**Background**

A toy brand that sells online wants a small quadcopter with a camera, for ages 8 and up. Buyers fly it indoors, crash it often, and send it back if it arrives cracked or stops after one knock. A toy moulder with its own circuit-board line will make it.

**Goals**

- 200,000 a year, at a factory cost of 13 dollars or less, to sell at about 40.
- 0.14 h (8.4 minutes) of hover on one charge, drawing about 11 W at 3.7 V.
- Full thrust of at least 1.6 times the weight, for recovery from a bad turn.
- Radio control at 30 m. The pilot can tell nose from tail, also in a dim room.
- 640 x 480 video on a microSD card that comes out without tools.
- Parts that wear or break against floor and furniture are changed without tools.

**Constraints**

- Ready to fly, it fits a carton space of 150 x 150 x 50 mm, and weighs 60 g or less.
- Standing on the floor, it withstands a 50 N push from a hand on top.
- It flies nose first into a wall at 5 m/s and stops in half a millisecond. The battery must stay in place.
- A jammed rotor must not overheat its motor.
- It uses the brand's spare battery: a 3.7 V, 380 mAh, 25C pouch, 20 x 7.5 x 35 mm plus a 3 mm taped end, 10.1 g. Its plug has two poles at 2.0 mm pitch and also fits the charger. Users change it by hand.
- The brand's wheel set presses four pegs, 1 mm long, into 2 mm holes under the body: two pairs 26.5 mm apart, the pegs of each pair 8 mm apart.
- Each mould may have two side slides at most. Final assembly is by hand, with screwdriver, glue and soldering iron.

## Design

**What the brief fixes**

The battery holds 0.38 Ah × 3.7 V = 1.41 Wh. At 11 W that is 0.128 h, or 7.7 minutes, so the power and flight-time goals conflict from the start. Every gram counts. At 25C the battery gives 9.5 A, which caps full throttle. In the crash it pushes forward with 0.0101 kg × 5 m/s ÷ 0.0005 s = 101 N; I design for 125 N.

Axes: z up from the floor, nose toward −y, origin under the middle of the four motors.

**Lift from a battery that is already chosen**

1. **Brushed coreless motors, 7 x 20 mm, with the propellers on their shafts.** Brushless motors need four three-phase drives, which the cost aim rules out. Gears are the other alternative. At the carton's limit they could turn 64 mm propellers, with guards, on an 80 mm square. Hover power falls as 55/64 = 0.86, but a gear loss of a tenth and about 4 g of gears, shafts and bearings (1.07^1.5 = 1.11) take it to 1.06. That gains nothing.

2. **55 mm propellers on a 77 mm square.** Neighbouring discs are 22 mm apart, and with its guards the whole is 138 mm square. A 65 mm propeller would fit the carton, but takes (65/55)^5 = 2.3 times the torque at equal speed. The motor would settle near 20,000 rpm, at (3.7 − 1.45) V ÷ 0.85 Ω = 2.6 A. Four take over 10 A, more than the battery gives.

3. **Torque at each rotor.** All four are alike.
   - Hover needs an estimated 0.72 mN·m at 20,000 rpm; the motor is rated at 0.9.
   - Full throttle needs about 1.3 mN·m at 27,000 rpm, so it is for bursts only. Stall torque is 4.35 A × 0.69 mN·m/A = 3.0 mN·m.
   - Four motors at 2 A take 8 A, inside the battery's 9.5 A.
   - The motor's two bronze sleeves carry the shaft. Thrust is only about 0.23 N per rotor.

4. **Propellers in polypropylene, which bends in a knock.** The 0.97 mm bore presses onto the 1.0 mm shaft. At its widest, 0.985 mm, it still grips. The force to pull it off by hand is to be tested. Orange at the nose and white at the tail show the heading. Diagonal pairs turn the same way.
   - Bare, they could cut fingers or hurt an eye, so each turns inside a polypropylene guard. Its rim stands 2 mm outside the blade tips, and has the propeller's colour, since it hides the blades from the side.
   - The guard's hub is pushed onto the upper shell's collar round the motor, where four ribs grip with 0.15 mm of interference on the diameter. It would have to slip up 1.6 mm to touch the blades; the force to pull it off is to be tested, also with the guard turned by a knock until its ribs lie over the collar's windows, where they grip less.
   - The thrust allows 95 g ÷ 1.6 = 59 g in all, and so 9 g for the four guards. They weigh about 5 g, which leaves room for a larger battery.

**A narrow hull between the discs**

5. **Boards and battery are stacked.** From below come the camera board (underside at z = 13.2), the battery (17.3 to 24.8) and the flight board (26.4). Laying battery and boards side by side makes a hull about 48 mm wide, whose corners lie under the discs. Clearing them takes a motor square of about 87 mm, with 7 mm more on each arm. The stacked hull stays at least 4 mm outside every disc.

6. **Two ABS shells meet at z = 26, with walls of about 1 mm.** ABS takes glue and thread-forming screws. Together the shells make hollow arms, 6.6 mm wide and 6.9 mm high at the neck, which also carry the wires. Each shell fills from one sprue at its middle. The way to a pod's tip is 68 mm, and no gate marks the outside of the canopy.

7. **The two slides go to the lower shell.** One forms the lens seat and the other the card slot. All other openings lie in the moulds' direction of opening.

8. **The shells hold the motors.** Three crush ribs grip each can with 0.2 mm of interference on the diameter. A lip in the upper shell stops it 0.1 mm above its top. There are no separate mounts.

**Keeping the battery in, and letting it out**

9. **A foam disc in place of a door.** A door adds a moulding and a latch that can snap. The battery slides from the tail into a smooth bay in an ABS cradle. A 12 mm disc of 2 mm EVA foam, squeezed by 0.6 mm, presses with 113 mm² × 70 kPa = 8 N. The battery then slides at about 7 N. The mouth is 8.7 mm high, so a pouch swollen by a tenth (8.25 mm) clears it.

10. **A front stop backed by the nose.** A free-standing 1.5 mm wall would see 125 N × 3.75 mm ÷ 7.1 mm³ = 66 MPa, which breaks ABS. Two ribs in the lower shell's nose, about 10.3 mm apart, bring it to 6.6 N/mm × (10.3 mm)² ÷ 8 ÷ 2.5 mm³ = 35 MPa. The camera's ribbon passes between them.

11. **The plug is the switch.** This saves a switch and its losses.

**Electronics, wires and lights**

12. **Flight board.** It holds the controller, six-axis sensor, 2.4 GHz radio, and a transistor and current shunt for each motor. The controller cuts the drives after 0.2 s above 0.75 A per volt. At 3.7 V that is 2.8 A, between 2 A at full throttle and 4.35 A blocked. A blocked coil takes 16 W × 0.2 s = 3.2 J, and the 0.6 g rotor, counted as copper, warms by 14 K. A PET film keeps the solder joints off the pouch.

13. **Wires.**
    - Two motor leads and two lamp leads run through each arm, held by two forks. They are soldered separately, so a motor is changed without unsoldering its lamp.
    - The power lead drops through the rear left arm's floor, beside the battery's way.
    - The wire aerial runs under the canopy, above the board.

14. **Lit feet.** Each translucent TPE foot stretches over a spigot that holds an LED. Two more LEDs on the flight board shine through the canopy's eyes.

15. **Camera.** A bought lens module is glued into a black bezel. The recorder has a board of its own, low in the belly, with the card socket facing the side.

**Making**

- Shells, cradle, bezel: injection-moulded ABS. The side walls of shells and cradle have draft.
- Propellers: injection-moulded PP in two hands, gated on the flat of the hub.
- Guards: injection-moulded PP, in orange and white.
- Feet: injection-moulded TPE.
- Film and foam disc: die-cut from self-adhesive stock.
- Boards: FR4, etched, placed and reflowed.
- Bought: motors, battery, LEDs, lens module, card and socket, plugs, ten 1.4 mm screws.

**Assembly and service**

1. Glue bezel and lens module into the lower shell, then the lamps. Press in the motors.
2. Lock the ribbon into the camera board above the seam, and lower the board onto its pegs.
3. Add the cradle, whose feet hold that board down, then the flight board with film and foam. Drive two screws.
4. Solder the power lead, plug in the camera, and press the arm leads into their forks and solder them. Test with the shell open.
5. Lower the upper shell and drive eight screws from below.
6. Push on feet, then guards, then propellers. Insert card and battery, and join the plug.

For a motor, pull off the four propellers, take out eight screws and unsolder two leads.

**Check against the brief**

- Carton space: met, 138 x 138 x 43 mm in 150 x 150 x 50 mm.
- Mass: to be tested; estimated at 55 g.
- Hover power: missed. It would be about 3 A × 3.7 V = 11 W with bare propellers, to be tested; the guards' 5 g take it to 11 W × (55 ÷ 50)^1.5 = 12.7 W, above the goal, and the drag of their spokes comes on top. Will the buyer allow that?
- Flight time: missed. 1.41 Wh ÷ 12.7 W = 0.111 h, or 6.7 minutes, against 8.4. Hover would have to fall to 1.41 Wh ÷ 0.14 h = 10 W, and I see no cheap way there with this battery. Will the buyer take a shorter flight, or allow a larger battery? A larger one must hold 14 W × 0.14 h = 1.96 Wh; it would weigh about 10.1 g × 1.96 ÷ 1.41 = 14 g. That makes 59 g in all, the most that the thrust allows, with nothing left for the drag of the guards' spokes, so the thrust must be measured with guards on before such a battery is chosen.
- Thrust: to be tested; about 95 g, or 1.7 times the estimated weight, less what the guards' spokes take. The goal needs 88 g.
- Radio at 30 m: to be tested.
- Nose and tail told apart: met by the colours of propellers and guards in light; to be tested in a dim room.
- Video and card: the card pulls out by hand, met: its end stands about 1 mm out of the belly, with a ridge for a finger nail; recording to be tested.
- Tool-free wear parts: to be tested; propellers, guards and feet are only pushed on. A guard comes off after its propeller.
- 50 N on top: to be tested. The rear feet take about 14 N each. A hand laid flat over the middle meets the guards' rims, 5 mm above the canopy, and a broad one the propellers' hubs, 2.5 mm higher still, so they must be tried under the push too.
- Nose-first crash: not shown. 101 N is the mean force; a half-sine pulse peaks at 101 N × π/2 = 159 N, and so at 44 MPa in the stop, about where ABS yields. The stop must be thicker, or the true peak worked out, and then tested. Guards and arms meet the wall first; whether they outlast repeated knocks is to be tested too.
- Jammed rotor: to be tested.
- Battery, plug and wheel set: the battery's fit is met, 20 x 7.5 mm in a bay 20.5 mm wide with a mouth 8.7 mm high; the battery's 7 N pull is to be tested. The plug's fit is open until its new contacts are chosen. The wheel set's 2 mm holes are met, 26.5 and 8 mm apart, but the power plug hangs where the rear wheel bar goes: its lead needs another path or a clip, which isn't in the model yet.
- Cost: not costed; parts and hand assembly must be priced at 200,000 a year, against 13 dollars, before release. Brushed direct drive, the foam disc and the missing switch serve it.

Weak spots that stay open:

- A tail-first crash can throw the battery out, since only 7 N holds it that way. Will the buyer allow that, or pay for a catch at the tail?
- A swollen battery squeezes the foam much harder, so its pull must be tried. If it jams, the foam must be softer.
- The guards stop what comes from the side. From above and below the blades can still be reached, so the pack warns users to keep fingers, hair and eyes away, and what a blade does to a finger is to be tested before sale. If it injures, the guards need close-set bars above and below.

Weak spot that must go:

- The power plug carries 3.4 A in hover and 8 A in bursts, above its catalogue's 2 A, and can burn a child. Both halves need contacts that bear these currents and still fit the charger; they have to be chosen with the battery's maker and tested for heat.

To the buyer: the model that follows still has the old plug, with its lead in the wheel bar's way, and a front stop that isn't shown to hold. Please don't release it until these are put right and you have answered on hover power, flight time and the catch at the tail, since a larger battery or a catch would change the cradle and hull.

design.py (build123d, millimetres) builds the pieces and their assembly, and ends with product, the parts list, where each made piece names the folder of its shop programs. Its other words: bodies: what moves as one, the first standing still; joins: how the copies of a body hold; joints: a tree, each at 0 in the pose drawn; holds_by: the pair that keeps a setting, or hand, or load; stops: copies that meet at the end of a range; cables: drawn only; order: each copy with the way it comes from, and how far; show: about six seconds of the product at work; comes_out: pulls right out; yearly: how many are made in a year; spec: the ratings, loads, sizes and flows of such a product; drives: what moves each axis; balances: it walks, flies, swims or balances; tolerances: datums, sizes and fits that matter, by piece. Part 1 of 2:

FILE: design.py
"""Small camera quadcopter, set up as the flyer, with guards and without the wheel set. Nose toward -y; the aircraft's left side is +x."""

import math
from bisect import bisect
from functools import cache

from build123d import *


# ---- Layout
MOTOR_SQUARE = 77
HALF = MOTOR_SQUARE / 2
SEAM = 26  # height of the joint between the shells
WALL = 1.0
DRAFT = 1.0
LEAD_IN = 0.3  # on pegs, tabs and bores
# Each pod: signs of x and y, turning sense from above (1 anticlockwise), angle of its blades from +x.
PODS = {"front left": (1, -1, -1, 47), "front right": (-1, -1, 1, -44), "rear right": (-1, 1, -1, 47), "rear left": (1, 1, 1, -46)}

# ---- Canopy. Rows: y, half width at the seam, shoulder (x, z), edge of the crown (x, z), top z
CANOPY = [(-26.5, 2.2, 2.1, 26.4, 1.5, 26.6, 26.7), (-25.7, 4.9, 4.7, 26.5, 3.6, 27.0, 27.3), (-24.5, 7.1, 6.8, 26.7, 4.8, 27.7, 28.1),
          (-22.5, 9.2, 8.6, 27.3, 5.5, 28.9, 29.5), (-19, 11.1, 10.0, 28.9, 6.6, 30.8, 31.5), (-16, 11.9, 10.6, 30.1, 7.7, 32.1, 32.8),
          (-12, 12.5, 11.1, 31.6, 8.7, 33.2, 33.9), (-6, 12.9, 11.2, 32.7, 9.0, 34.1, 34.6), (0, 13.0, 11.0, 33.3, 8.8, 34.7, 35.0),
          (8, 12.8, 10.5, 33.7, 8.2, 35.1, 35.4), (15, 11.7, 9.4, 33.7, 7.2, 35.2, 35.5), (20.5, 10.2, 8.0, 33.6, 6.0, 35.1, 35.4),
          (24, 8.5, 6.8, 32.2, 5.0, 33.5, 33.8), (28, 5.9, 4.9, 30.0, 3.5, 31.0, 31.3), (30.5, 4.0, 3.4, 28.4, 2.4, 29.2, 29.5),
          (32, 1.8, 1.6, 27.2, 1.1, 27.7, 27.9)]
CANOPY_ROOM = [(-24.3, 5.6, 5.2, 26.3, 4.2, 26.7, 27.0), (-23.5, 6.7, 6.5, 26.4, 4.7, 27.2, 27.6), (-22, 8.2, 7.9, 26.7, 5.1, 28.1, 28.6),
               (-19, 9.9, 9.1, 28.1, 6.0, 29.7, 30.4), (-16, 10.8, 9.7, 29.4, 7.1, 31.1, 31.7), (-12, 11.4, 10.2, 31.0, 8.2, 32.2, 32.9),
               (-6, 11.8, 10.3, 32.1, 8.6, 33.1, 33.6), (0, 11.9, 10.1, 32.7, 8.4, 33.7, 34.0), (8, 11.7, 9.6, 33.1, 7.8, 34.1, 34.4),
               (15, 10.6, 8.5, 33.1, 6.8, 34.2, 34.5), (20, 9.3, 7.2, 33.0, 5.7, 34.2, 34.4), (24, 7.3, 5.8, 31.4, 4.5, 32.4, 32.6),
               (28, 4.6, 3.9, 29.2, 2.9, 29.8, 30.1), (30.5, 2.4, 2.0, 27.5, 1.5, 27.9, 28.1)]
CREASES = [(-27, 0.3), (-17, 0.3), (-8, 1), (12, 1), (22, 0.6), (33, 0.6)]  # y, how round the creases along shoulder and crown are
VENTS = [(3.6, -5.5), (4.4, -8.6), (5.7, -11.6), (3.1, -11.6)]
VENT_WIDTH, VENT_LENGTH, VENT_POINT = 1.6, 2.7, 0.5
EYE = [(9.7, -13.0), (7.6, -15.7), (6.4, -19.0), (9.2, -16.4)]
# Chevron groove across the brow. Rows: x, front lip (y, z), bottom (y, z), top of the back wall (y, z)
BROW = [(2.9, -20.2, 31.3, -16.6, 31.5, -15.4, 33.8), (7.7, -14.0, 33.7, -13.0, 33.2, -12.6, 34.2)]
# Ledge along each side, between the arms. Rows: y, x at the seam, z of the skirt, top edge (x, z)
LEDGE = [(-8, 15.2, 27.3, 12.6, 32.0), (8, 14.9, 27.3, 13.6, 28.9), (14, 14.4, 27.3, 10.8, 30.5)]

# Blends from the arms' roots into canopy and ledge. Rows from the skirt up: z, then (x, y) of one end, the corner, the other end
BLENDS = [[(27.8, (10.3, -19.0), (11.1, -17.1), (12.6, -18.3)), (29.2, (10.6, -16.6), (11.3, -14.6), (12.9, -16.0)),
           (30.6, (11.0, -13.3), (11.4, -11.6), (12.8, -12.9)), (31.8, (11.0, -9.0), (11.2, -8.3), (11.8, -8.8))],
          [(27.3, (16.3, -7.6), (15.2, -6.1), (15.0, -4.0)), (27.9, (15.8, -7.0), (14.8, -5.5), (14.7, -3.7)), (30.8, (13.5, -7.1), (13.0, -6.5), (12.9, -5.5))],
          [(27.3, (14.8, 7.8), (14.8, 9.8), (16.1, 11.3)), (27.9, (14.3, 7.4), (14.3, 9.3), (15.5, 10.7)), (28.8, (13.0, 10.1), (12.9, 10.8), (13.5, 11.3))],
          [(27.8, (11.5, 19.7), (10.1, 19.0), (9.6, 20.2)), (29.6, (11.3, 18.2), (10.0, 17.6), (9.6, 18.7)), (31.1, (10.4, 16.3), (9.8, 16.1), (9.6, 16.6))]]

# ---- Arms and pods, in a pod's own frame: u outward from the motor's axis, w across it (+ toward the tail).
# Rows: u, w of the front and tail edges, z of those edges, w and half width of the ridge, z of the ridge,
#       z where the lower shell's skirt ends, w and half width of the keel, z of the keel
FRONT_ROOT = (-43.5, -4.7, 7.0, 27.9, 3.9, 0.35, 32.7, 25.6, 1.2, 4.4, 24.2)
REAR_ROOT = (-42.5, -3.6, 7.4, 27.9, 5.0, 0.35, 31.7, 25.6, 1.9, 4.2, 24.2)
POD = [(-14.5, -3.3, 3.3, 27.9, 0, 0.35, 31.3, 25.6, 0, 2.1, 24.4), (-5.5, -6.2, 6.2, 27.4, 0, 3.9, 30.8, 25.6, 0, 2.8, 18.6),
       (0, -8.0, 8.0, 27.0, 0, 6.0, 30.4, 25.6, 0, 4.3, 18.6), (7, -5.5, 5.5, 26.6, 0, 4.1, 29.0, 25.0, 0, 2.6, 20.0),
       (12.7, -1.2, 1.2, 26.4, 0, 0.7, 27.4, 24.7, 0, 0.6, 23.9), (13.4, -0.4, 0.4, 26.3, 0, 0.2, 26.7, 24.7, 0, 0.2, 24.4)]
LOWER_ARM_WALL = 1.1
POD_ROOM_END = 6.6  # beyond this the tips are solid
# Dish between the forked ridges. Rows: u, half width at the ridge, z of the ridge, z of the valley
DISH = [(-14.2, 0.1, 31.6, 31.5), (-5.5, 3.4, 30.8, 28.3), (0, 5.4, 30.4, 27.9), (7, 3.6, 29.0, 27.7), (12.2, 0.3, 27.8, 27.6)]
COLLAR_D, COLLAR_TOP, COLLAR_FOOT, COLLAR_HOLE, COLLAR_DRAFT = 10.4, 36, 26.8, 4.7, 2.2
COLLAR_WINDOW, COLLAR_WINDOW_Z, COLLAR_WINDOW_R = 2.8, 32.2, 3.38
TIP_U, TIP_BUMP_D, TIP_BUMP_Z = 9.3, 2.6, 28.4  # the round bump on each pod's tip
CUP_OFFSET = 0.9  # the foot stands a little outboard of the motor
# Motor cup. Rows: z, u of its centre, half length, half width
FOOT_TOP = 12.8
CUP = [(FOOT_TOP, CUP_OFFSET, 5.8, 5.6), (15.8, 1.1, 6.55, 5.75), (25.2, 1.0, 6.8, 6.0)]
STRUT_WINDOW = [(-7.6, 23.4), (-4.8, 21.0), (-1.9, 22.4)]  # u, z of its sill
STRUT_WINDOW_W = (4.5, 6.1)  # of its top edge, at both ends
CUP_NOTCH = [(-0.8, 19.8), (0.7, 15.6), (3.0, 21.4)]  # u, z of the V in the cup's side
CUP_NOTCH_W = (4.5, 6.15, 5.8)  # its floor, and its reach at both ends
CUP_WINDOW = (6.1, 2, 19.6)  # under the tip: u of its sill, half width, z of its top
CUP_ARCH = [(-2.5, 12), (-2.8, 16.2), (-3.6, 17.7), (-5, 18.4), (-8, 18.5)]  # u, z of the arch in the strut's fairing, on the inboard side
CUP_FAIRING = 0.9  # how far it stands off the cup
SPIGOT_D, SPIGOT_Z, SPIGOT_DRAFT = 9.2, 6.8, 1.5
FOOT = [(6.05, FOOT_TOP), (5.7, 8), (5.0, 4), (4.2, 0.9), (3.2, 0)]  # radius, z
FOOT_SOLE, FOOT_GRIP, FOOT_RING = 1.5, 0.3, 0.12  # the soft foot is stretched 3% over the spigot, and has a grip ring

# ---- Lower hull. Waterlines of the belly: z, corners of its left half from nose to tail
BELLY = [(SEAM, [(8.0, -21.3), (12.2, -16.0), (15.15, -8), (14.85, 11), (12.5, 19.5)]), (21.5, [(7.9, -21.1), (12.0, -15.9), (13.3, -8), (13.3, 11), (12.4, 19.4)]),
         (16.6, [(7.6, -20.5), (11.85, -15.8), (12.5, -8), (12.5, 11), (12.3, 19.3)]), (12, [(6.3, -17.4), (9.5, -15.3), (9.6, -8), (9.6, 11), (9.6, 18.4)])]
BELLY_CORNER = 2
FLANK = [(22.3, 13.35, -7.5, 6.5), (17.8, 13.1, -7.2, -1.8), (16.8, 12.3, -6.8, -2.6)]  # raised facet on each side. Rows: z, x of its face, y of its ends
NOSE = [(SEAM, 1, 0), (24.8, 0.995, 0.05), (19, 0.8, 3.6)]  # z, share of the canopy's width, set-back
NOSE_BACK = -14
CHIN_WIDTH, CHIN_FRONT, CHIN_Z = 10.4, -24.7, 17.5
LENS_Z, LENS_SEAT = 21.6, -24.2
BEZEL_WIDTHS, BEZEL_Z, BEZEL_DEPTH, BEZEL_CORNER = (6.4, 10.2), (18.7, 24.7), 1.2, 1.6
BEZEL_RING = (5.4, 0.3)  # round the lens: across, high

# ---- Propeller. Rows: radius, chord in plan, blade angle, thickness
PROP_D, PROP_Z = 55, 38.6
BLADE = [(1.2, 3.0, 30, 1.0), (3, 4.6, 26, 1.0), (6, 5.9, 21, 0.95), (9, 6.8, 17, 0.9), (12, 7.3, 15, 0.9), (15, 7.5, 13.5, 0.85), (18, 7.4, 12.5, 0.85),
         (21, 6.9, 12, 0.85), (24, 6.1, 11.5, 0.85), (26, 5.3, 11, 0.85), (27, 4.4, 11, 0.8), (PROP_D / 2, 2.8, 11, 0.8)]
BLADE_EDGE, BLADE_CAMBER = 0.6, 0.035
HUB_D, HUB_Z, HUB_TOP, HUB_VENT = 4.2, 35.7, 43, 0.6
HUB_FLAT = 1.5  # round the vent, where the hub is gated
HUB_BORE = 0.97  # 0.03 under the motor's shaft
HUB_BORE_BAND = (-0.045, 0.015)  # the widest bore still grips the shaft

# ---- Guard round each propeller, in its pod's frame. Its hub is pushed onto the collar
GUARD_D, GUARD_WALL = PROP_D + 4, 0.9  # inside the rim; thickness of the rim
GUARD_RIM_Z, GUARD_SPOKE_Z, GUARD_HUB_Z = (34.3, 40.5), (33.5, 35.5), 31.3  # the hub ends level with the spokes' top
GUARD_SPOKE, GUARD_HUB_D = 1.2, 12.2
GUARD_PLAY, GUARD_GRIP, GUARD_RIB = 0.3, 0.15, 1  # four ribs grip the collar: play and interference on the diameter, rib across

# ---- Motors: 7 x 20 coreless, and their seats
MOTOR_D, MOTOR_LENGTH, MOTOR_Z = 7, 20, 15
MOTOR_TOP = MOTOR_Z + MOTOR_LENGTH
SHAFT_D, SHAFT_LENGTH = 1, 5.2
MOTOR_PLAY, MOTOR_END_PLAY = 0.2, 0.1  # in saddles and collar, and under the collar's lip
MOTOR_GRIP, CRUSH_RIB, CRUSH_RIBS = 0.2, 1, (0, 108, -108)  # three crush ribs grip the can: interference on the diameter, rib across, angles
END_CAP = (6, 0.8)  # what stands out of the can: across, high
SADDLE_U, SADDLE_W, SADDLE_TOP, SADDLE_GRIP = (-1.7, 3.9), 2.5, 22, 2.7
LAMP_D, LAMP_FLANGE = 3, 3.8  # 3 mm LED
GLUE_PLAY = 0.15  # on the diameter of glued seats

# ---- Screws: thread-forming, 1.4
SCREW_D, SCREW_HEAD, SCREW_HEAD_HIGH = 1.4, 2.7, 1.16
SCREW_POINT, SHELL_SCREW, BOARD_SCREW = 1.12, 5, 6  # lengths: 2 d of full thread grip behind the point
PILOT, CLEARANCE, COUNTERBORE, BOSS_D = 1.1, 1.7, 3.1, 3.0
ARM_SCREW, POD_SCREW = (-27.5, 1.8, SEAM - WALL), (-10.5, 1.7, 24.1)  # u, w, z under the head
HEAD_RING, HEAD_RING_DRAFT = 5.4, 5  # round the arm screw's head, so that it lies sunk
TIP_PEG_Z, PEG_PLAY = 23.7, 0.3  # pegs of the upper shell in sockets of the lower
ARM_RIBS, ARM_RIB_Z, RIB = (-17.5, -22.5), 28, 0.9
ARM_TAB_U, TAB_LENGTH, TAB_HIGH, TAB_PLAY = -20, 2.4, 1.3, 0.15
FORK_U, FORK_W, FORK_LENGTH, FORK_SLOT, FORK_HIGH = (-30, -15), -0.6, 1.4, 1.1, 1.6  # two forks on each arm grip its four leads, two by two

# ---- Each shell is filled from its middle. The sprue's stump stays, drilled down, under the canopy and under the belly
SPRUE_D, SPRUE_DRAFT, DRILL_POINT = 2.4, 1.0, 118
CANOPY_SPRUE_Y = 0

# ---- Camera board in the belly, with its microSD socket
BOARD = 0.8
CAMERA_Z, CAMERA_HALF, CAMERA_Y = 13.2, 9, (-14.6, 17)
CAMERA_PEGS = [(7.2, -4.6), (-7.2, -4.6), (7.2, 14.8)]
PEG_D, PEG_HOLE, PEG_PROUD = 1.2, 1.4, 0.8  # pegs stand that far out of their board
CARD, CARD_GRIP = (15, 11, 0.7), (1.5, 1.0)  # microSD; length and thickness of its nail ridge
CARD_SLOT = (11.8, 1.1, 2.4)  # width, and reach below and above the card's middle: room for a finger nail behind the ridge
CARD_SOCKET = (-2.45, 9.5)
CARD_END, CARD_LIFT = 10.1, 0.35  # from the socket's centre and underside
FLEX_SOCKET, FLEX_MOUTH = (0, -9.9), 4.4  # Hirose FH12-18S, in line with the lens
FLEX_WIDTH, FLEX_THICK = 9.5, 0.3
CAMERA_PADS = [(8, -12.6), (8, -10.6), (8, -8.6)]  # plus, ground, trigger
BELLY_VENTS, BELLY_VENT = (-9, -6, -3, 3, 6, 9), (9, 1.4)
AXLE_HOLES, AXLE_HOLE_D = [(4, -13), (4, 13.5)], 2  # for the pegs of the wheel set's bars
LENS_D, LENS_BODY, LENS_BACK = 4, 5.6, -19.2
BEZEL_SPIGOT, BEZEL_SPIGOT_LENGTH = 6, 1.6
RECORD_LAMP = (2.6, 19)  # width, z of its underside

# ---- Cell and cradle
CELL_WIDTH, CELL_THICK, CELL_Y, CELL_TAPE = 20, 7.5, (-14.5, 20.5), 3  # 752035 pouch with protection strip
PULL_TAB = (7, 7, 0.15)  # tape along the pouch's underside: width, free length behind the cell, thickness
CELL_Z, BAY = 17.3, CELL_WIDTH + 0.5  # 8.7 clear under the tail's rim: the pouch may swell by a tenth and still slide
CRADLE_WALL, CRADLE_Y, CRADLE_SIDE_Z, CRADLE_DIP = 1.0, (-8, 16.6), 22.5, (4.2, 12)
CRADLE_CHAMFER, CRADLE_FILLET = 0.7, 0.8  # along the bilge, outside and inside
CRADLE_FOOT, BAY_FLARE = (3.4, 1.6), (1.2, 0.45)  # across and bore; length and depth of the lead-in
FLOOR_HALF, FLOOR_END = 9.5, 19.3  # of the floor, ahead of and behind the side walls
FLOOR_Z = CELL_Z - CRADLE_WALL
CRADLE_WINDOWS, CRADLE_WINDOW = (-3.5, 4), (9, 5)
STOP_WALL, STOP_Z = 1.5, 24  # the cell's front stop
STOP_FRONT = CELL_Y[0] - STOP_WALL - 0.15
STOP_RIB, STOP_RIB_X, STOP_RIB_Z = 1.35, FLEX_WIDTH / 2 + 0.35, 23.4  # two ribs from the nose back the stop in a crash; the flex passes between them
POST_X, SCREW_POST_Y, PEG_POST_Y, PEG_POST = 11.9, 0, -5.5, PEG_D + 0.5
EAR_END, EAR_X = 2.7, 13.4
PAD, PAD_Y, PAD_CORNER = (17, 34, 0.2), 2, 2
# A disc of EVA foam between the board's screws holds the cell. Squeezed 30% (70 kPa) it presses with 8 N, and the cell slides at about 7 N.
FRICTION_PAD = (12, 2)

# ---- Flight board
FLIGHT_Z = 26.4
POST_TOP, BOARD_TOP = FLIGHT_Z - WALL, FLIGHT_Z + BOARD
FLIGHT_OUTLINE = [(8.7, -18.4), (9.9, -15.5), (12, -13), (12, 15), (8.9, 17.4), (8.4, 19.5)]
BOARD_EAR = (3.4, 3.2)  # across, at the screws and at the pegs
BOARD_HOLE = 1.6
SOCKET_PITCH, SOCKET_DEPTH, SOCKET_HIGH = 1.2, (-2, 2.5), 1.4  # Molex Pico-EZmate 78171
POD_PAD_X, MOTOR_PADS, LAMP_PADS = 9.9, (10.4, 8.6), (12, 13.3)  # a pod's leads are soldered to its corner: y of plus and minus
CAMERA_SOCKET = (0, -13.4)
AERIAL_PAD = (-0.25, 17.2)
# The power lead is soldered into a tongue of the board in the rear left arm's root, and drops through the arm's floor, 3.7 beside the cell's way.
POWER_X, POWER_Y, POWER_HOLE, POWER_TONGUE = 14.3, (15.7, 18.1), 1.1, 1.4  # plus and minus; their plated holes; the tongue's reach round them
TONGUE_ROOT = [(11.5, 11.8), (10, 16.5)]
TONGUE_RIB_X = (12.2, 13.3)  # the rib under the tongue takes a pull on the lead
POWER_PLUG = (2.5, sum(POWER_Y) / 2, 9.6)  # where the two halves meet, under the tail; 2.0 pitch, Molex 51005 and 51006
WIRE, POWER_WIRE = 0.6, 1.2  # 30 and 24 AWG, over the insulation


# ---- Shapes that several pieces use

def between(a, b, t):
    return tuple(p + (q - p) * t for p, q in zip(a, b))


def row_at(rows, place):
    """The row at that place, on straight lines between the given rows."""
    k = min(max(bisect([r[0] for r in rows], place), 1), len(rows) - 1)
    return between(rows[k - 1], rows[k], (place - rows[k - 1][0]) / (rows[k][0] - rows[k - 1][0]))


def eased(rows, count):
    """Rows at even steps, on curves that pass through the given ones and never overshoot them."""
    steps = [math.dist(a[:2], b[:2]) for a, b in zip(rows, rows[1:])]
    rates = [[(v - u) / h for u, v in zip(a, b)] for a, b, h in zip(rows, rows[1:], steps)]
    slopes = [rates[0], *([2 * p * q / (p + q) if p * q > 0 else 0 for p, q in zip(a, b)] for a, b in zip(rates, rates[1:])), rates[-1]]
    out = []
    for i in range(count):
        s, k = i * sum(steps) / (count - 1), 0
        while k < len(steps) - 1 and s > steps[k]:
            s, k = s - steps[k], k + 1
        t, h = s / steps[k], steps[k]
        out.append(tuple((1 + 2 * t) * (1 - t) ** 2 * a + t * (1 - t) ** 2 * h * p + t * t * (3 - 2 * t) * b + t * t * (t - 1) * h * q
                         for a, b, p, q in zip(rows[k], rows[k + 1], slopes[k], slopes[k + 1])))
    return out


def inset(points, by):
    """An anticlockwise polygon with each side moved in by that much."""
    out = []
    for a, b, c in zip(points[-1:] + points[:-1], points, points[1:] + points[:1]):
        m, n = (Vector(p[1] - q[1], q[0] - p[0]).normalized() for p, q in ((a, b), (b, c)))
        corner = Vector(b) + (m + n) * (by / (1 + m.dot(n)))
        out.append((corner.X, corner.Y))
    return out


def both_sides(half):
    """A whole outline from its +x half."""
    return [*half, *((-x, y) for x, y in reversed(half))]


def fair_curve(points):
    """A smooth curve inside the polygon of its points."""
    spans = len(points) - 3
    return Edge.make_bspline(points, [0] * 3 + [k / spans for k in range(spans + 1)] + [1] * 3, 3)


def waterline(points, z, corner=0):
    wire = Wire.make_polygon([(x, y, z) for x, y in points])
    return Face(wire).fillet_2d(corner, wire.vertices()).outer_wire() if corner else wire


def faceted(sections):
    """A solid with straight facets from one polygon to the next."""
    return Solid.make_loft([Wire.make_polygon(s) for s in sections], ruled=True)


def creased(sections, blend=1.2):
    """A solid through polygons along x: its creases run lengthwise, and are rounded over blend at each polygon."""
    rails = []
    for line in zip(*sections):
        points = [line[0]]
        for a, b in zip(line, line[1:]):
            t = min(blend / (b[0] - a[0]), 0.33)
            points += [between(a, b, t), between(a, b, 1 - t), b]
        rails.append(fair_curve(points))
    sides = [Face.make_surface_from_curves(a, b) for a, b in zip(rails, rails[1:] + rails[:1])]
    return Solid(Shell(sides + [Face(Wire.make_polygon(s)) for s in (sections[0], sections[-1])])).fix()


def pin(d, z0, z1, at=(0, 0), draft=DRAFT):
    """A drafted round post or core pin, d across at z0 and narrowing toward z1."""
    plane = Plane((*at, z0), z_dir=(0, 0, z1 - z0))
    if not draft:
        return Solid.make_cylinder(d / 2, abs(z1 - z0), plane)
    return Solid.make_cone(d / 2, d / 2 - abs(z1 - z0) * math.tan(math.radians(draft)), abs(z1 - z0), plane)


def prism(points, z0, z1, draft=DRAFT, corner=0):
    """A drafted rib or blade of steel, with that anticlockwise outline at z0 and narrowing toward z1."""
    narrow = inset(points, abs(z1 - z0) * math.tan(math.radians(draft)))
    return Solid.make_loft([waterline(points, z0, corner), waterline(narrow, z1, corner)], ruled=True)


def peg(d, z0, z1, at=(0, 0), draft=DRAFT, lead_in=LEAD_IN):
    """A drafted post with a chamfer at its end, z1."""
    with BuildPart() as part:
        add(pin(d, z0, z1, at, draft))
        chamfer(part.edges().sort_by(Axis.Z)[-(z1 > z0)], lead_in)
    return part.part.solid()


def funnel(d, z0, z1, at=(0, 0)):
    """The lead-in of a bore d across, from its mouth at z0 toward z1."""
    return pin(d + 2 * LEAD_IN + 0.2, z0 - math.copysign(0.1, z1 - z0), z0 + math.copysign(LEAD_IN + 0.1, z1 - z0), at, 45)


def tab(points, z0, z1):
    """An upright tab or rib with that anticlockwise outline at z0, and a lead-in round its top."""
    shoulder = z1 - 1.5 * LEAD_IN
    lean = (shoulder - z0) * LEAN / 2
    return Solid.make_loft([waterline(points, z0), waterline(inset(points, lean), shoulder), waterline(inset(points, lean + 0.8 * LEAD_IN), z1)], ruled=True)


def rect(x0, x1, y0, y1):
    (x0, x1), (y0, y1) = sorted((x0, x1)), sorted((y0, y1))
    return [(x0, y0), (x1, y0), (x1, y1), (x0, y1)]


def block(x0, x1, y0, y1, z0, z1):
    return Solid.make_box(abs(x1 - x0), abs(y1 - y0), abs(z1 - z0), Plane((min(x0, x1), min(y0, y1), min(z0, z1))))


def pod_frame(sx, sy):
    return Location((sx * HALF, sy * HALF, 0), (0, 0, math.degrees(math.atan2(sy, sx))))


def with_mirror(*solids):
    return [*solids, *(s.mirror(Plane.YZ) for s in solids)]


def at_pods(*solids):
    """Copies at all four pods, of solids that are drawn in a pod's frame."""
    return [pod_frame(sx, sy) * s for sx, sy, _, _ in PODS.values() for s in solids]


def on_arms(shape_for):
    """Copies on all four arms, of the solids that shape_for gives for the front or the rear root."""
    return with_mirror(*(pod_frame(1, sy) * s for sy, root in ((-1, FRONT_ROOT), (1, REAR_ROOT)) for s in shape_for(root)))


ABOVE, BELOW = block(-70, 70, -70, 70, SEAM, 60), block(-70, 70, -70, 70, -10, SEAM)
LEAN = math.tan(math.radians(DRAFT))


# ---- Outer shapes of the shells

def canopy(rows):
    """Loft of the canopy, or of the room in it; it reaches a little below the seam."""
    sections = []
    for y, rim, xs, zs, xc, zc, top in eased(rows, 30):
        foot, shoulder, edge, crown = (rim, SEAM), (xs, zs), (xc, zc), (xc / 2, top)
        soft = row_at(CREASES, y)[1] if rows is CANOPY else 1
        half = [(rim, SEAM - 1), foot, between(foot, shoulder, 1 - 0.2 * soft), shoulder, between(shoulder, edge, 0.3 * soft),
                between(shoulder, edge, 1 - 0.25 * soft), edge, between(edge, crown, 0.2 * soft), crown]
        points = [(x, y, z) for x, z in both_sides(half)]
        sections.append(Wire([fair_curve(points), Edge.make_line(points[-1], points[0])]))
    return Solid.make_loft(sections)


def roof(edges, skirt_z, ridge, ridge_half, ridge_z, way, wall):
    """Outline (w, z) of half an arm, up (way 1) or down (-1) from the seam: skirt, slope, ridge. With wall: the room inside."""
    sides = []
    for side, edge in zip((-1, 1), edges):
        skirt, high = way * (skirt_z - SEAM), way * (ridge_z - SEAM)
        out, top = side * (edge - ridge) - skirt * LEAN, ridge_half
        slope = math.atan2(high - skirt, out - top)
        rim = side * (edge - ridge) + 2 * LEAN - wall
        sides.append((side, rim, out - wall, skirt - wall * math.tan(math.pi / 4 - slope / 2), math.tan(slope)))
    high = min(high - wall, *(z + (out - 0.4 * bool(wall)) * rise for _, _, out, z, rise in sides))
    left, right = ([(ridge + side * w, SEAM + way * h) for w, h in ((rim, -2), (out, z), (out - (high - z) / rise, high))] for side, rim, out, z, rise in sides)
    return left + right[::-1]


def arm(root, way, wall=0):
    """An arm with its pod: the upper (way 1) or lower (-1) half, or the room in it."""
    rows = [root, *POD] if not wall else [root, *(r for r in POD if r[0] < POD_ROOM_END), row_at(POD, POD_ROOM_END)]
    return creased([[(r[0], w, z) for w, z in roof(r[1:3], *(r[3:7] if way > 0 else r[7:]), way, wall * (1 + 0.07 * (r is not root)))] for r in rows])


def dish(drop=0):
    """The valley in a pod's top; with drop, the wall's underside."""
    rise = 0.25  # it is carried on past the ridges
    return creased([[(u, 0, low - drop), *((u, s * w * (1 + rise), z) for s, z in ((1, top + (top - low) * rise - drop), (1, 33), (-1, 33), (-1, top + (top - low) * rise - drop)))]
                    for u, w, top, low in DISH])


def ledge(wall=0):
    sections = []
    for y, rim, skirt, x, z in LEDGE:
        outline = [(8, SEAM - 3), (rim + 3 * LEAN, SEAM - 3), (rim - (skirt - SEAM) * LEAN, skirt), (x, z), (8, z + 0.4)]
        sections.append([(p, y, q) for p, q in inset(outline, wall)])
    return faceted(sections)


def root_blend(rows):
    """A hollow curve across the corner at each level; below the first level it runs down past the seam, with draft."""
    sections = []
    for z, *points in rows:
        a, corner, b = (Vector(*p, z) for p in points)
        out = ((a + b) / 2 - corner).normalized()
        sections.append(Wire([Edge.make_bezier(a, corner, b), Edge.make_line(b, corner - out * 0.6), Edge.make_line(corner - out * 0.6, a)]))
        if len(sections) == 1:
            drop = z - SEAM + 0.5
            sections.insert(0, sections[0].translate(out * (1.5 * drop * LEAN) - Vector(0, 0, drop)))
    return Solid.make_loft(sections, ruled=True)


def brow(drop=0):
    rows = [(s * r[0], *r[1:]) for s, r in ((-1, BROW[1]), (-1, BROW[0]), (1, BROW[0]), (1, BROW[1]))]
    return faceted([[(x, y0, z0 - drop), (x, y1 + 0.6 * drop, z1 - drop), (x, y2 + 1.1 * drop, z2), (x, y0, z2 + 1)] for x, y0, z0, y1, z1, y2, z2 in rows])


@cache
def collar():
    with BuildPart() as part:
        add(pin(COLLAR_D, COLLAR_FOOT, COLLAR_TOP, draft=COLLAR_DRAFT))
        fillet(part.edges().sort_by(Axis.Z)[-1], 0.5)
    return part.part.solid().rotate(Axis.Z, 20)


@cache
def collar_windows():
    """Four U-shaped windows round the motor's can, open upward; the guard's hub covers most of them."""
    with BuildPart() as part:
        with BuildSketch(Plane.YZ):
            r = COLLAR_WINDOW / 2
            with BuildLine():
                CenterArc((0, COLLAR_WINDOW_Z + r), r, 180, 180)
                Polyline((r, COLLAR_WINDOW_Z + r), (r + 0.1, COLLAR_TOP + 1), (-r - 0.1, COLLAR_TOP + 1), (-r, COLLAR_WINDOW_Z + r))
            make_face()
        extrude(amount=COLLAR_D / 2 + 0.1)
        add(pin(2 * COLLAR_WINDOW_R, COLLAR_WINDOW_Z - 1, COLLAR_TOP + 2, draft=0.5).rotate(Axis.Z, 90), mode=Mode.SUBTRACT)
    return [part.part.solid().rotate(Axis.Z, a) for a in (0, 90, 180, 270)]


def upper_arm(root):
    with BuildPart() as part:
        add(arm(root, 1))
        add(dish(), mode=Mode.SUBTRACT)
        add(collar())
        with Locations((TIP_U, 0, TIP_BUMP_Z - TIP_BUMP_D / 2)):
            Sphere(TIP_BUMP_D / 2, 0, rotation=(0, 0, 45), align=(Align.CENTER, Align.CENTER, Align.MIN))
        add([*collar_windows(), pin(COLLAR_HOLE + 0.1, COLLAR_TOP + 1, COLLAR_TOP - 2)], mode=Mode.SUBTRACT)
    return part.part.solids()


@cache
def upper_skin():
    """The upper shell as a solid body, with every opening that is formed from outside."""
    w, l = VENT_WIDTH / 2, VENT_LENGTH / 2
    vent = [(w, VENT_POINT - l), (w, l - VENT_POINT), (0, l), (-w, l - VENT_POINT), (-w, VENT_POINT - l), (0, -l)]
    with BuildPart() as part:
        add(canopy(CANOPY))
        add(with_mirror(ledge()))
        add(on_arms(upper_arm))
        add(with_mirror(*(root_blend(rows) for rows in BLENDS)))
        add(BELOW, mode=Mode.SUBTRACT)
        add(brow(), mode=Mode.SUBTRACT)
        add(with_mirror(*(prism([(x + p, y + q) for p, q in vent], 35.5, 31.5) for x, y in VENTS), prism(EYE, 33.5, 28)), mode=Mode.SUBTRACT)
    return part.part


def belly(wall=0):
    """The belly, or the room in it."""
    levels = [(z + lift * wall, inset(both_sides(half), wall * more)) for (z, half), lift, more in zip(BELLY, (0.001, 0, 0.3, 1), (1.05, 1.03, 1.0, 0.55))]
    if wall:
        levels[0] = (SEAM + 0.5, levels[0][1])
    return Solid.make_loft([waterline(points, z, BELLY_CORNER - wall) for z, points in levels], ruled=True)


def nose(wall=0):
    """The hull under the canopy's nose, or the room in it."""
    rim = [(x, y) for y, x, *_ in eased(CANOPY, 30) if y < NOSE_BACK]
    sections = []
    for (z, share, back), lift in zip(NOSE, (0.5, 0.2, 1)):
        outline = both_sides([(x * share, y + back * (y - NOSE_BACK) / (rim[0][1] - NOSE_BACK)) for x, y in rim])
        outline = inset(outline, 1.1 * wall)
        points = [(x, y, z + lift * wall) for x, y in outline[len(rim):] + outline[:len(rim)]]
        sections.append(Wire([Edge.make_spline(points, parameters=list(range(len(points)))), Edge.make_line(points[-1], points[0])]))
    return Solid.make_loft(sections, ruled=True)


def chin(wall=0):
    half = CHIN_WIDTH / 2 - wall
    return prism(rect(-half, half, LENS_SEAT + WALL if wall else CHIN_FRONT, NOSE_BACK - 2 + wall), SEAM - 0.8 + 1.5 * wall, CHIN_Z + wall, 1.5, 1.6 - wall)


def cup(wall=0):
    rows = [(FOOT_TOP + wall, *CUP[0][1:]), CUP[1], (CUP[2][0] + 1.2 * wall, *CUP[2][1:])]
    return Solid.make_loft([Wire([Edge.make_ellipse(a - wall, b - wall, Plane((u, 0, z)))]) for z, u, a, b in rows], ruled=True)


def cup_fairing():
    """The strut's fairing runs down both sides of the cup, and leaves an arch on its inboard side."""
    outline = [*CUP_ARCH, (CUP_ARCH[-1][0], SEAM - WALL), (2, SEAM - WALL), (2, CUP_ARCH[0][1])]
    return cup().translate((-CUP_FAIRING, 0, 0)) & faceted([[(u, w, z) for u, z in outline] for w in (-8, 8)])


def flank():
    return faceted([[(x, y0, z), (x, y1, z), (x - 1.2, y1 + 1.2, z), (x - 1.2, y0 - 1.2, z)] for z, x, y0, y1 in FLANK])


def lower_arm(root):
    with BuildPart() as part:
        add(arm(root, -1))
        add(cup())
        add(cup_fairing())
        add(pin(HEAD_RING, ARM_SCREW[2] + 0.3, ARM_SCREW[2] - SCREW_HEAD_HIGH - 0.1, ARM_SCREW[:2], HEAD_RING_DRAFT))
        add(pin(SPIGOT_D, FOOT_TOP, SPIGOT_Z, (CUP_OFFSET, 0), SPIGOT_DRAFT))
    return part.part.solids()


def bezel_face(grow=0):
    """Outline of the lens bezel, on the seat in the nose."""
    low, high = BEZEL_WIDTHS
    outline = inset([(low / 2, BEZEL_Z[0]), (high / 2, BEZEL_Z[1]), (-high / 2, BEZEL_Z[1]), (-low / 2, BEZEL_Z[0])], -grow)
    return Plane.XZ.offset(-LENS_SEAT) * Face(waterline(outline, 0, BEZEL_CORNER + grow))


@cache
def lower_skin():
    """The lower shell as a solid body."""
    with BuildPart() as part:
        add(belly())
        add(nose())
        add(chin())
        add(with_mirror(flank()))
        add(on_arms(lower_arm))
        add(ABOVE, mode=Mode.SUBTRACT)
    return part.part


# ---- Propellers, feet and guards

def blade_station(r, chord, angle, hand):
    """The point of a blade's mean line at share t of the chord (-1 to 1), moved up by dz. hand 1 leads toward +y."""
    rise = chord / 2 * math.tan(math.radians(angle))
    return lambda t, dz=0: (r, hand * t * chord / 2, PROP_Z + t * rise + BLADE_CAMBER * chord * (1 - t * t) + dz)


def blade(hand):
    sections = []
    for r, chord, angle, thick in eased(BLADE, 18):
        at, edge = blade_station(r, chord, angle, hand), BLADE_EDGE / 2
        faces = [Edge.make_bezier(at(-1, s * edge), at(0, s * (thick - edge) + BLADE_CAMBER * chord), at(1, s * edge)) for s in (1, -1)]
        sections.append(Wire([faces[0], Edge.make_line(at(1, edge), at(1, -edge)), faces[1].reversed(), Edge.make_line(at(-1, -edge), at(-1, edge))]))
    return Solid.make_loft(sections)


@cache
def propeller_body(hand):
    r = HUB_D / 2
    with BuildPart() as part:
        with BuildSketch(Plane.YZ):
            with BuildLine():
                Polyline((0, HUB_TOP), (0, HUB_Z), (r - 0.1, HUB_Z), (r, PROP_Z), (r - 0.05, HUB_TOP - r))
                ThreePointArc((r - 0.05, HUB_TOP - r), (0.78 * r, HUB_TOP - 0.38 * r), (HUB_FLAT / 2, HUB_TOP))
                Line((HUB_FLAT / 2, HUB_TOP), (0, HUB_TOP))
            make_face()
        revolve(axis=Axis.Z)
        add([blade(hand).rotate(Axis.Z, a) for a in (0, 180)])
    return part.part


def hub_bore():
    """The seat on the motor's shaft, with its lead-in."""
    top = MOTOR_TOP + SHAFT_LENGTH
    with BuildPart() as part:
        with BuildSketch(Plane.XZ):
            Polygon((0, HUB_Z - 1), (HUB_BORE / 2 + 0.3, HUB_Z - 1), (HUB_BORE / 2 + 0.3, HUB_Z), (HUB_BORE / 2, HUB_Z + 0.3), (HUB_BORE / 2, top), (0, top), align=None)
        revolve(axis=Axis.Z)
    return part.part


def hub_vent():
    return pin(HUB_VENT + 0.1, MOTOR_TOP + SHAFT_LENGTH, HUB_TOP)


def make_propeller(hand):
    with BuildPart() as part:
        add(propeller_body(hand))
        add([hub_bore(), hub_vent()], mode=Mode.SUBTRACT)
    return part.part


def make_propeller_a():
    """Turns clockwise, seen from above."""
    return make_propeller(-1)


def make_propeller_b():
    """Turns anticlockwise: the mirror image of A."""
    return make_propeller(1)


def foot_body():
    with BuildPart() as part:
        with BuildSketch(Plane.XZ):
            with BuildLine():
                Spline(*FOOT[:-1])
                RadiusArc(FOOT[-2], FOOT[-1], 1.1)
                Polyline(FOOT[-1], (0, 0), (0, FOOT_TOP), FOOT[0])
            make_face()
        revolve(axis=Axis.Z)
    return part.part


def foot_room():
    """The seat on the spigot with its grip ring and lead-in, and the room for the lamp below it."""
    r, lean = (SPIGOT_D - FOOT_GRIP) / 2, math.tan(math.radians(SPIGOT_DRAFT))
    with BuildPart() as part:
        with BuildSketch(Plane.XZ):
            Polygon((0, FOOT_SOLE), (r - 1.8, FOOT_SOLE), (r - 1.3, FOOT_SOLE + 0.5), (r - (FOOT_TOP - SPIGOT_Z + 0.3) * lean, SPIGOT_Z - 0.3),
                    (r - 2.6 * lean, FOOT_TOP - 2.6), (r - 2 * lean - FOOT_RING, FOOT_TOP - 2), (r - 1.4 * lean, FOOT_TOP - 1.4),
                    (r - 0.4 * lean, FOOT_TOP - 0.4), (r + 0.4, FOOT_TOP), (0, FOOT_TOP), align=None)
        revolve(axis=Axis.Z)
    return part.part


def make_foot():
    with BuildPart() as part:
        add(foot_body())
        add(foot_room(), mode=Mode.SUBTRACT)
    return part.part


def make_guard():
    """A rim round the blades, on four spokes from a hub whose ribs grip the collar between its windows."""
    (low, high), (under, top), r, hub = GUARD_RIM_Z, GUARD_SPOKE_Z, GUARD_D / 2, GUARD_HUB_D / 2
    lean = (high - low) * LEAN / 2
    seat, neck = (COLLAR_D / 2 - (z - COLLAR_FOOT) * math.tan(math.radians(COLLAR_DRAFT)) for z in (GUARD_HUB_Z, top))  # the collar's radius at the hub's ends
    with BuildPart() as rings:
        with BuildSketch(Plane.XZ):
            Polygon((r, low), (r + GUARD_WALL, low), (r + GUARD_WALL - lean, high), (r + lean, high), align=None)
            Polygon((seat + GUARD_PLAY / 2, GUARD_HUB_Z), (hub - (under - GUARD_HUB_Z) * LEAN, GUARD_HUB_Z), (hub, under),
                    (hub - (top - under) * LEAN, top), (neck + GUARD_PLAY / 2, top), align=None)
        revolve(axis=Axis.Z)
    spoke = prism(rect(hub - 0.5, r + GUARD_WALL / 2, -GUARD_SPOKE / 2, GUARD_SPOKE / 2), under, top, 0.5)
    rib = pin(GUARD_RIB, top, GUARD_HUB_Z, (neck + (GUARD_RIB - GUARD_GRIP) / 2, 0), COLLAR_DRAFT).rotate(Axis.Z, 45)
    with BuildPart() as part:
        add(rings.part.rotate(Axis.Z, 20))
        add([s.rotate(Axis.Z, a) for s in (spoke, rib) for a in (0, 90, 180, 270)])
    return part.part


# ---- Upper shell

def arm_boss(screw, z0, z1, width):
    """A screw boss that is joined to the arm's tail wall."""
    u, w, _ = screw
    return prism(rect(u - width / 2, u + width / 2, w - width / 2, w + 7), z0, z1, corner=width / 2 - 0.2)


def pilot(x, y, mouth, tip):
    """The pilot hole of a screw whose tip comes to z = tip: it ends in a cone, 0.5 beyond."""
    way = math.copysign(1, tip - mouth)
    with BuildPart() as part:
        with BuildSketch(Plane((x, y, 0), (1, 0, 0), (0, -1, 0))):
            Polygon((0, mouth), (PILOT / 2 + 0.03, mouth), (PILOT / 2 - 0.02, tip - 0.3 * way), (0.2, tip + 0.5 * way), (0, tip + 0.5 * way), align=None)
        revolve(axis=Axis((x, y, 0), (0, 0, 1)))
    return part.part.solid()


def upper_arm_room(root):
    with BuildPart() as part:
        add(arm(root, 1, WALL))
        add(dish(1.15 * WALL), mode=Mode.SUBTRACT)
        add([arm_boss(screw, 33, SEAM, BOSS_D + 0.4) for screw in (ARM_SCREW, POD_SCREW)], mode=Mode.SUBTRACT)
        add([prism(rect(u - RIB / 2 - 0.05, u + RIB / 2 + 0.05, -7, 7), 33, ARM_RIB_Z, 0.5) for u in ARM_RIBS], mode=Mode.SUBTRACT)
        add(pin(MOTOR_D + MOTOR_PLAY + 0.2, SEAM - 1.5, MOTOR_TOP + MOTOR_END_PLAY, draft=0.5).rotate(Axis.Z, 45))
        add(pin(MOTOR_D + 1.5, SEAM, COLLAR_WINDOW_Z - 1.2, draft=7.5).rotate(Axis.Z, 45))  # the can's lead-in
    return part.part.solids()


def sprue(y, wall_z, length):
    """The sprue that hangs under a wall, that far."""
    return pin(SPRUE_D, wall_z + 0.3, wall_z - length, (0, y), SPRUE_DRAFT)


def stump(y, wall_z):
    """What the drill leaves of it: its point ends at the wall's face."""
    high = SPRUE_D / math.tan(math.radians(DRILL_POINT / 2))
    return sprue(y, wall_z, 0.6 * high) - pin(2 * SPRUE_D, wall_z - high, wall_z - 0.001, (0, y), DRILL_POINT / 2)


CEILING = row_at(CANOPY_ROOM, CANOPY_SPRUE_Y)[-1]


@cache
def upper_room():
    """All that is hollow in the upper shell: the room under canopy, ledges and arms, and the collars' bores."""
    with BuildPart() as part:
        add(canopy(CANOPY_ROOM))
        add(brow(1.05 * WALL), mode=Mode.SUBTRACT)
        add(with_mirror(ledge(WALL)))
        add(on_arms(upper_arm_room))
    return part.part


def upper_pegs():
    """What reaches into the lower shell, and locates it: a peg under each tip, and the end of each pod screw's boss."""
    return on_arms(lambda root: [peg(BOSS_D, SEAM, TIP_PEG_Z + 0.2, (TIP_U, 0), lead_in=0.5), peg(BOSS_D, SEAM, POD_SCREW[2] + WALL, POD_SCREW[:2])])


def upper_holes():
    """The screws' pilot holes, and a core in each tip's peg."""
    pilots = [pilot(u, w, z, z + SHELL_SCREW) for u, w, z in (ARM_SCREW, POD_SCREW)]
    return on_arms(lambda root: [*pilots, pin(PILOT, TIP_PEG_Z, TIP_BUMP_Z - WALL, (TIP_U, 0), 0.5)])


def make_upper_shell():
    with BuildPart() as part:
        add(upper_skin())
        add(upper_room(), mode=Mode.SUBTRACT)
        add(upper_pegs())
        add(stump(CANOPY_SPRUE_Y, CEILING))
        add(upper_holes(), mode=Mode.SUBTRACT)
    return part.part


# ---- Lower shell

def notch_steel(sill, plan):
    """What is cut out of a pod's side from above: down to the sill (u, z), within the outline plan (u, w). Both sides."""
    ends = [(sill[-1][0] + 0.1, SEAM + 0.5), (sill[0][0] - 0.1, SEAM + 0.5)]
    side = faceted([[(u, w, z) for u, z in sill + ends] for w in (1, 8)])
    steel = (side & prism(plan, SEAM + 0.4, MOTOR_Z, 0.5)).solid()
    return [steel, steel.mirror(Plane.XZ)]


def motor_seat():
    """The can's seat between the saddles, with a lead-in, less the crush ribs."""
    r, cap, ledge_z = (MOTOR_D + MOTOR_PLAY) / 2, END_CAP[0] / 2 + 0.1, MOTOR_Z + END_CAP[1]
    with BuildPart() as part:
        with BuildSketch(Plane.XZ):
            Polygon((0, MOTOR_Z - 0.2), (cap - 0.05, MOTOR_Z - 0.2), (cap, ledge_z), (r - 0.05, ledge_z), (r + 0.01, SADDLE_TOP - 0.6),
                    (r + 0.4, SADDLE_TOP + 0.2), (0, SADDLE_TOP + 0.2), align=None)
        revolve(axis=Axis.Z)
        at, top = (-(MOTOR_D - MOTOR_GRIP + CRUSH_RIB) / 2, 0), ledge_z + SADDLE_GRIP
        rib = pin(CRUSH_RIB, MOTOR_Z, top, at, 0) + pin(CRUSH_RIB, top, top + 2.5, at, 6)
        add([rib.rotate(Axis.Z, angle) for angle in CRUSH_RIBS], mode=Mode.SUBTRACT)
    return part.part.rotate(Axis.Z, 180)


def lower_arm_room(root):
    (u0, _), (u1, _) = STRUT_WINDOW[0], STRUT_WINDOW[-1]
    (v0, _), (v1, _), (v2, _) = CUP_NOTCH
    floor, reach, end_reach = CUP_NOTCH_W
    with BuildPart() as part:
        add(arm(root, -1, LOWER_ARM_WALL))
        add(cup(WALL))
        add(pin(SPIGOT_D - 2 * WALL + 0.1, FOOT_TOP + WALL + 0.3, SPIGOT_Z + WALL, (CUP_OFFSET, 0), SPIGOT_DRAFT))
        saddles = [rect(*SADDLE_U, s * (SADDLE_W - 0.1), s * 9) for s in (1, -1)] + [rect(MOTOR_D / 2 - 0.4, 9, -0.6, 0.6)]
        add([prism(outline, SPIGOT_Z + 0.5, SADDLE_TOP, 0.5) for outline in saddles], mode=Mode.SUBTRACT)
        add(motor_seat())
        add(notch_steel(STRUT_WINDOW, [(u0 - 0.5, 2), (u1 + 0.5, 2), (u1 + 0.5, STRUT_WINDOW_W[1] + 0.1), (u0 - 0.5, STRUT_WINDOW_W[0] - 0.1)]))
        add(notch_steel(CUP_NOTCH, [(v0 - 0.5, floor), (v2 + 0.5, floor), (v2 + 0.5, end_reach - 0.1), (v1 + 0.4, reach), (v0 - 0.5, reach)]))
        add(prism(rect(POD_ROOM_END - 0.35, TIP_U + 2, -8, 8), MOTOR_Z, SEAM + 3), mode=Mode.SUBTRACT)  # the tip, which takes the peg
        add(arm_boss(ARM_SCREW, SEAM - 3, SEAM + 3, COUNTERBORE + 2 * WALL), mode=Mode.SUBTRACT)
        add(arm_boss(POD_SCREW, SEAM - 6, SEAM + 3, BOSS_D + PEG_PLAY + 2.1 * WALL), mode=Mode.SUBTRACT)
        add([pin(BOSS_D + PEG_PLAY + 0.05, SEAM + 0.3, z, at) for at, z in (((TIP_U, 0), TIP_PEG_Z), (POD_SCREW[:2], POD_SCREW[2] + WALL))])
        add(funnel(BOSS_D + PEG_PLAY, SEAM, TIP_PEG_Z, (TIP_U, 0)))
        add([prism(rect(u - length / 2 - 0.2, u + length / 2 + 0.2, -7, 7), SEAM - 3, SEAM + 3)
             for u, length in ((ARM_TAB_U, TAB_LENGTH), *((u, FORK_LENGTH) for u in FORK_U))], mode=Mode.SUBTRACT)  # bases of tabs and forks
    return part.part.solids()


def post(y, width):
    """A post for cradle and flight board, joined to the belly's side."""
    half = width / 2 + 0.1
    return prism(rect(POST_X - half, POST_X + 5, y - half, y + half), CAMERA_Z, POST_TOP, 0.5, half - 0.4)


@cache
def lower_room():
    """All that is hollow in the lower shell and open upward."""
    rail = abs(CAMERA_PEGS[0][0])
    with BuildPart() as part:
        add(belly(WALL))
        add(nose(WALL))
        add(chin(WALL))
        add(on_arms(lower_arm_room))
        add(prism(rect(-6, 6, -30, LENS_SEAT + WALL + 0.1), CHIN_Z, SEAM - 0.3, 0.5), mode=Mode.SUBTRACT)  # wall behind the bezel
        add(prism(rect(-13, 13, BELLY[-1][1][-1][1] - WALL, FLOOR_END + 2), BELLY[-1][0], FLOOR_Z + 0.4), mode=Mode.SUBTRACT)  # tail wall under the cell's mouth
        add(with_mirror(post(SCREW_POST_Y, BOSS_D), post(PEG_POST_Y, PEG_POST), prism(rect(rail - 0.8, rail + 0.8, CAMERA_Y[0] + 1, CAMERA_Y[1] - 0.5), CAMERA_Z - 1, CAMERA_Z)), mode=Mode.SUBTRACT)
        add([peg(PEG_D, CAMERA_Z, CAMERA_Z + BOARD + PEG_PROUD, at) for at in CAMERA_PEGS], mode=Mode.SUBTRACT)
        rib_end = STOP_FRONT + (FLIGHT_Z - BELLY[-1][0]) * LEAN / 2  # the cradle's stop lies against it, with the same draft
        add(with_mirror(tab(rect(STOP_RIB_X, STOP_RIB_X + STOP_RIB, LENS_SEAT, rib_end), BELLY[-1][0], STOP_RIB_Z)), mode=Mode.SUBTRACT)
        add(prism(rect(TONGUE_RIB_X[0] - 0.2, POWER_X + 2.1, POWER_Y[0] - 1.7, POWER_Y[1] + 3), SEAM - 4, SEAM + 3), mode=Mode.SUBTRACT)  # boss for the power lead
        add(with_mirror(pin(PEG_D, POST_TOP, SEAM + 1.5, (POST_X, PEG_POST_Y), 0.5)), mode=Mode.SUBTRACT)
        add(prism(rect(-BAY / 2 - 0.25, BAY / 2 + 0.25, CRADLE_Y[1] - 1, CRADLE_Y[1] + 5), SEAM + 0.3, FLOOR_Z))  # the cell's mouth
        add(with_mirror(pilot(POST_X, SCREW_POST_Y, POST_TOP + 0.3, BOARD_TOP - BOARD_SCREW)))
        add(at_pods(pin(LAMP_D + GLUE_PLAY + 0.04, SPIGOT_Z + WALL + 0.2, SPIGOT_Z, (CUP_OFFSET, 0))))
        add(ABOVE, mode=Mode.SUBTRACT)
    return part.part


def lower_pegs():
    """What stands above the seam: tabs inside the arms' skirts, forks for the leads, the flight board's pegs, and the rib under its tongue."""
    def tabs(root):
        ends = [row_at([root, *POD], ARM_TAB_U + s * TAB_LENGTH / 2) for s in (-1, 1)]
        gap = 1.07 * WALL + TAB_PLAY
        front = [(r[0], r[1] + gap) for r in ends] + [(r[0], r[1] + gap + RIB + 0.05) for r in ends[::-1]]
        tail = [(r[0], r[2] - gap - RIB - 0.05) for r in ends] + [(r[0], r[2] - gap) for r in ends[::-1]]
        prongs = [rect(u - FORK_LENGTH / 2, u + FORK_LENGTH / 2, FORK_W + s * FORK_SLOT / 2, FORK_W + s * (FORK_SLOT / 2 + RIB + 0.05)) for u in FORK_U for s in (-1, 1)]
        return [*(tab(outline, SEAM, SEAM + TAB_HIGH) for outline in (front, tail)), *(tab(outline, SEAM, SEAM + FORK_HIGH) for outline in prongs)]
    board_peg = (peg(PEG_D, POST_TOP, BOARD_TOP + PEG_PROUD / 2, (POST_X, PEG_POST_Y), 0.5) & ABOVE).solid()
    return [*on_arms(tabs), *with_mirror(board_peg), prism(rect(*TONGUE_RIB_X, POWER_Y[0] - 1.4, POWER_Y[1]), SEAM, FLIGHT_Z)]


def lower_holes():
    """What is formed from below: the screws' seats, the cups' windows, the belly's vents, the holes for the wheel set's bars and for the power lead."""
    def seat(u, w, z):
        return [pin(COUNTERBORE + 0.14, z - 4, z, (u, w)), pin(CLEARANCE + 0.04, z, z + WALL, (u, w))]
    length, width = BELLY_VENT
    floor = BELLY[-1][0]
    vents = [prism(rect(-length / 2, length / 2, y - width / 2, y + width / 2), floor - 0.5, floor + WALL + 0.2, 2, width / 2 - 0.15) for y in BELLY_VENTS]
    axles = with_mirror(*(pin(AXLE_HOLE_D, floor - 0.5, floor + WALL + 0.2, at) for at in AXLE_HOLES))
    sill, half, top = CUP_WINDOW
    window = prism(rect(sill, sill + 5, -half, half), FOOT_TOP - 1, top, 1.5)
    keel = REAR_ROOT[-1]
    leads = [pin(POWER_WIRE + 0.15, keel - 0.5, SEAM, (POWER_X, y)) + funnel(POWER_WIRE + 0.1, keel, SEAM, (POWER_X, y)) for y in POWER_Y]
    return on_arms(lambda root: [*seat(*ARM_SCREW), *seat(*POD_SCREW), window]) + vents + axles + leads


def lens_opening(reach=4):
    """The bezel's recess and bore, formed from the front."""
    with BuildPart() as part:
        add(Solid.make_loft([bezel_face(0.1).outer_wire(), bezel_face(0.1 + reach * LEAN).outer_wire().translate((0, -reach, 0))], ruled=True))
        add(Solid.make_cylinder(BEZEL_SPIGOT / 2, WALL + 0.6, Plane((0, LENS_SEAT, LENS_Z), z_dir=(0, 1, 0))))
    return part.part


def card_opening(reach=5):
    """The card's slot, with room for a finger nail along the whole ridge; it is formed from the -x side."""
    y, z, x = CARD_SOCKET[1], CAMERA_Z + BOARD + CARD_LIFT + CARD[2] / 2, -CAMERA_HALF - 0.3
    width, below, above = CARD_SLOT
    outline = rect(y - width / 2, y + width / 2, z - below, z + above)
    return faceted([[(x - far, p, q) for p, q in inset(outline, -far * LEAN)] for far in (0, reach)])


def make_lower_shell():
    with BuildPart() as part:
        add(lower_skin())
        add(lower_room(), mode=Mode.SUBTRACT)
        add(lower_pegs())
        add(stump(0, BELLY[-1][0]))
        add(lower_holes(), mode=Mode.SUBTRACT)
        add([lens_opening(), card_opening()], mode=Mode.SUBTRACT)
    return part.part

# ---- Battery cradle

@cache
def cradle_body():
    """The cradle as a solid body, with all that is formed from below."""
    half = BAY / 2 + CRADLE_WALL + 0.1
    outline = both_sides([(FLOOR_HALF, STOP_FRONT), (FLOOR_HALF, CRADLE_Y[0]), (half, CRADLE_Y[0]), (half, CRADLE_Y[1]), (FLOOR_HALF, CRADLE_Y[1]), (FLOOR_HALF, FLOOR_END)])
    bilge = [(half - CRADLE_CHAMFER - 0.3, FLOOR_Z - 0.2), (half + 0.2, FLOOR_Z - 0.2), (half + 0.2, FLOOR_Z + CRADLE_CHAMFER + 0.3)]
    a, b = (v / 2 for v in CRADLE_WINDOW)
    with BuildPart() as part:
        add(prism(outline, FLIGHT_Z, FLOOR_Z, 0.5))
        add(with_mirror(faceted([[(x, y, z) for x, z in bilge] for y in (CRADLE_Y[0] - 1, FLOOR_END)])), mode=Mode.SUBTRACT)
        add(with_mirror(prism(rect(BAY / 2 - 2, EAR_X, CRADLE_Y[0] + 0.1, EAR_END), FLIGHT_Z, POST_TOP, corner=1.5)))
        for y, width in ((SCREW_POST_Y, BOSS_D), (PEG_POST_Y, PEG_POST)):  # room for the posts
            add(with_mirror(prism(rect(BAY / 2 - 0.3, EAR_X + 1, y - width / 2 - 0.3, y + width / 2 + 0.3), FLOOR_Z - 0.5, POST_TOP, 0.5)), mode=Mode.SUBTRACT)
        add([pin(CRADLE_FOOT[0], FLOOR_Z, CAMERA_Z + BOARD, at) for at in CAMERA_PEGS])  # feet round the pegs hold the camera board down
        add([pin(CRADLE_FOOT[1] + 0.1, CAMERA_Z + BOARD - 0.5, CELL_Z + 0.2, at) for at in CAMERA_PEGS], mode=Mode.SUBTRACT)
        add([prism(rect(-a, a, y - b, y + b), FLOOR_Z - 0.5, CELL_Z + 0.2, 2, 1.5) for y in CRADLE_WINDOWS], mode=Mode.SUBTRACT)
    return part.part


@cache
def cradle_room():
    """The cell's smooth bay with its lead-ins; the low stretch of each wall; the holes in the ears."""
    top, half, (length, depth) = FLIGHT_Z + 0.5, BAY / 2 + 0.08, BAY_FLARE
    side = [(half, CELL_Y[0] - 0.15), (half, CRADLE_Y[1] - length), (half + 2 * depth, CRADLE_Y[1] + length), (half + 2 * depth, FLOOR_END + 2)]
    ramp = [(FLOOR_END - 2 * length, CELL_Z + depth), (FLOOR_END + length, CELL_Z - 2 * depth), (FLOOR_END + length, CELL_Z + depth)]
    with BuildPart() as part:
        add(prism(both_sides(side), top, CELL_Z, 0.5))
        fillet(part.edges().group_by(Axis.Z)[0].filter_by(Axis.Y).group_by(SortBy.LENGTH)[-1], CRADLE_FILLET)
        add(faceted([[(x, y, z) for y, z in ramp] for x in (-FLOOR_HALF - 0.5, FLOOR_HALF + 0.5)]))
        add(prism(rect(-EAR_X - 1, EAR_X + 1, *CRADLE_DIP), top, CRADLE_SIDE_Z, 8))
        add(prism(rect(-FLOOR_HALF - 0.5, FLOOR_HALF + 0.5, CELL_Y[0] - 3, CELL_Y[0] + 1), top, STOP_Z))
        add(with_mirror(pin(BOARD_HOLE + 0.05, top, POST_TOP, (POST_X, SCREW_POST_Y)), pin(PEG_HOLE, top, POST_TOP, (POST_X, PEG_POST_Y))))
    return part.part


def make_cradle():
    with BuildPart() as part:
        add(cradle_body())
        add(cradle_room(), mode=Mode.SUBTRACT)
    return part.part
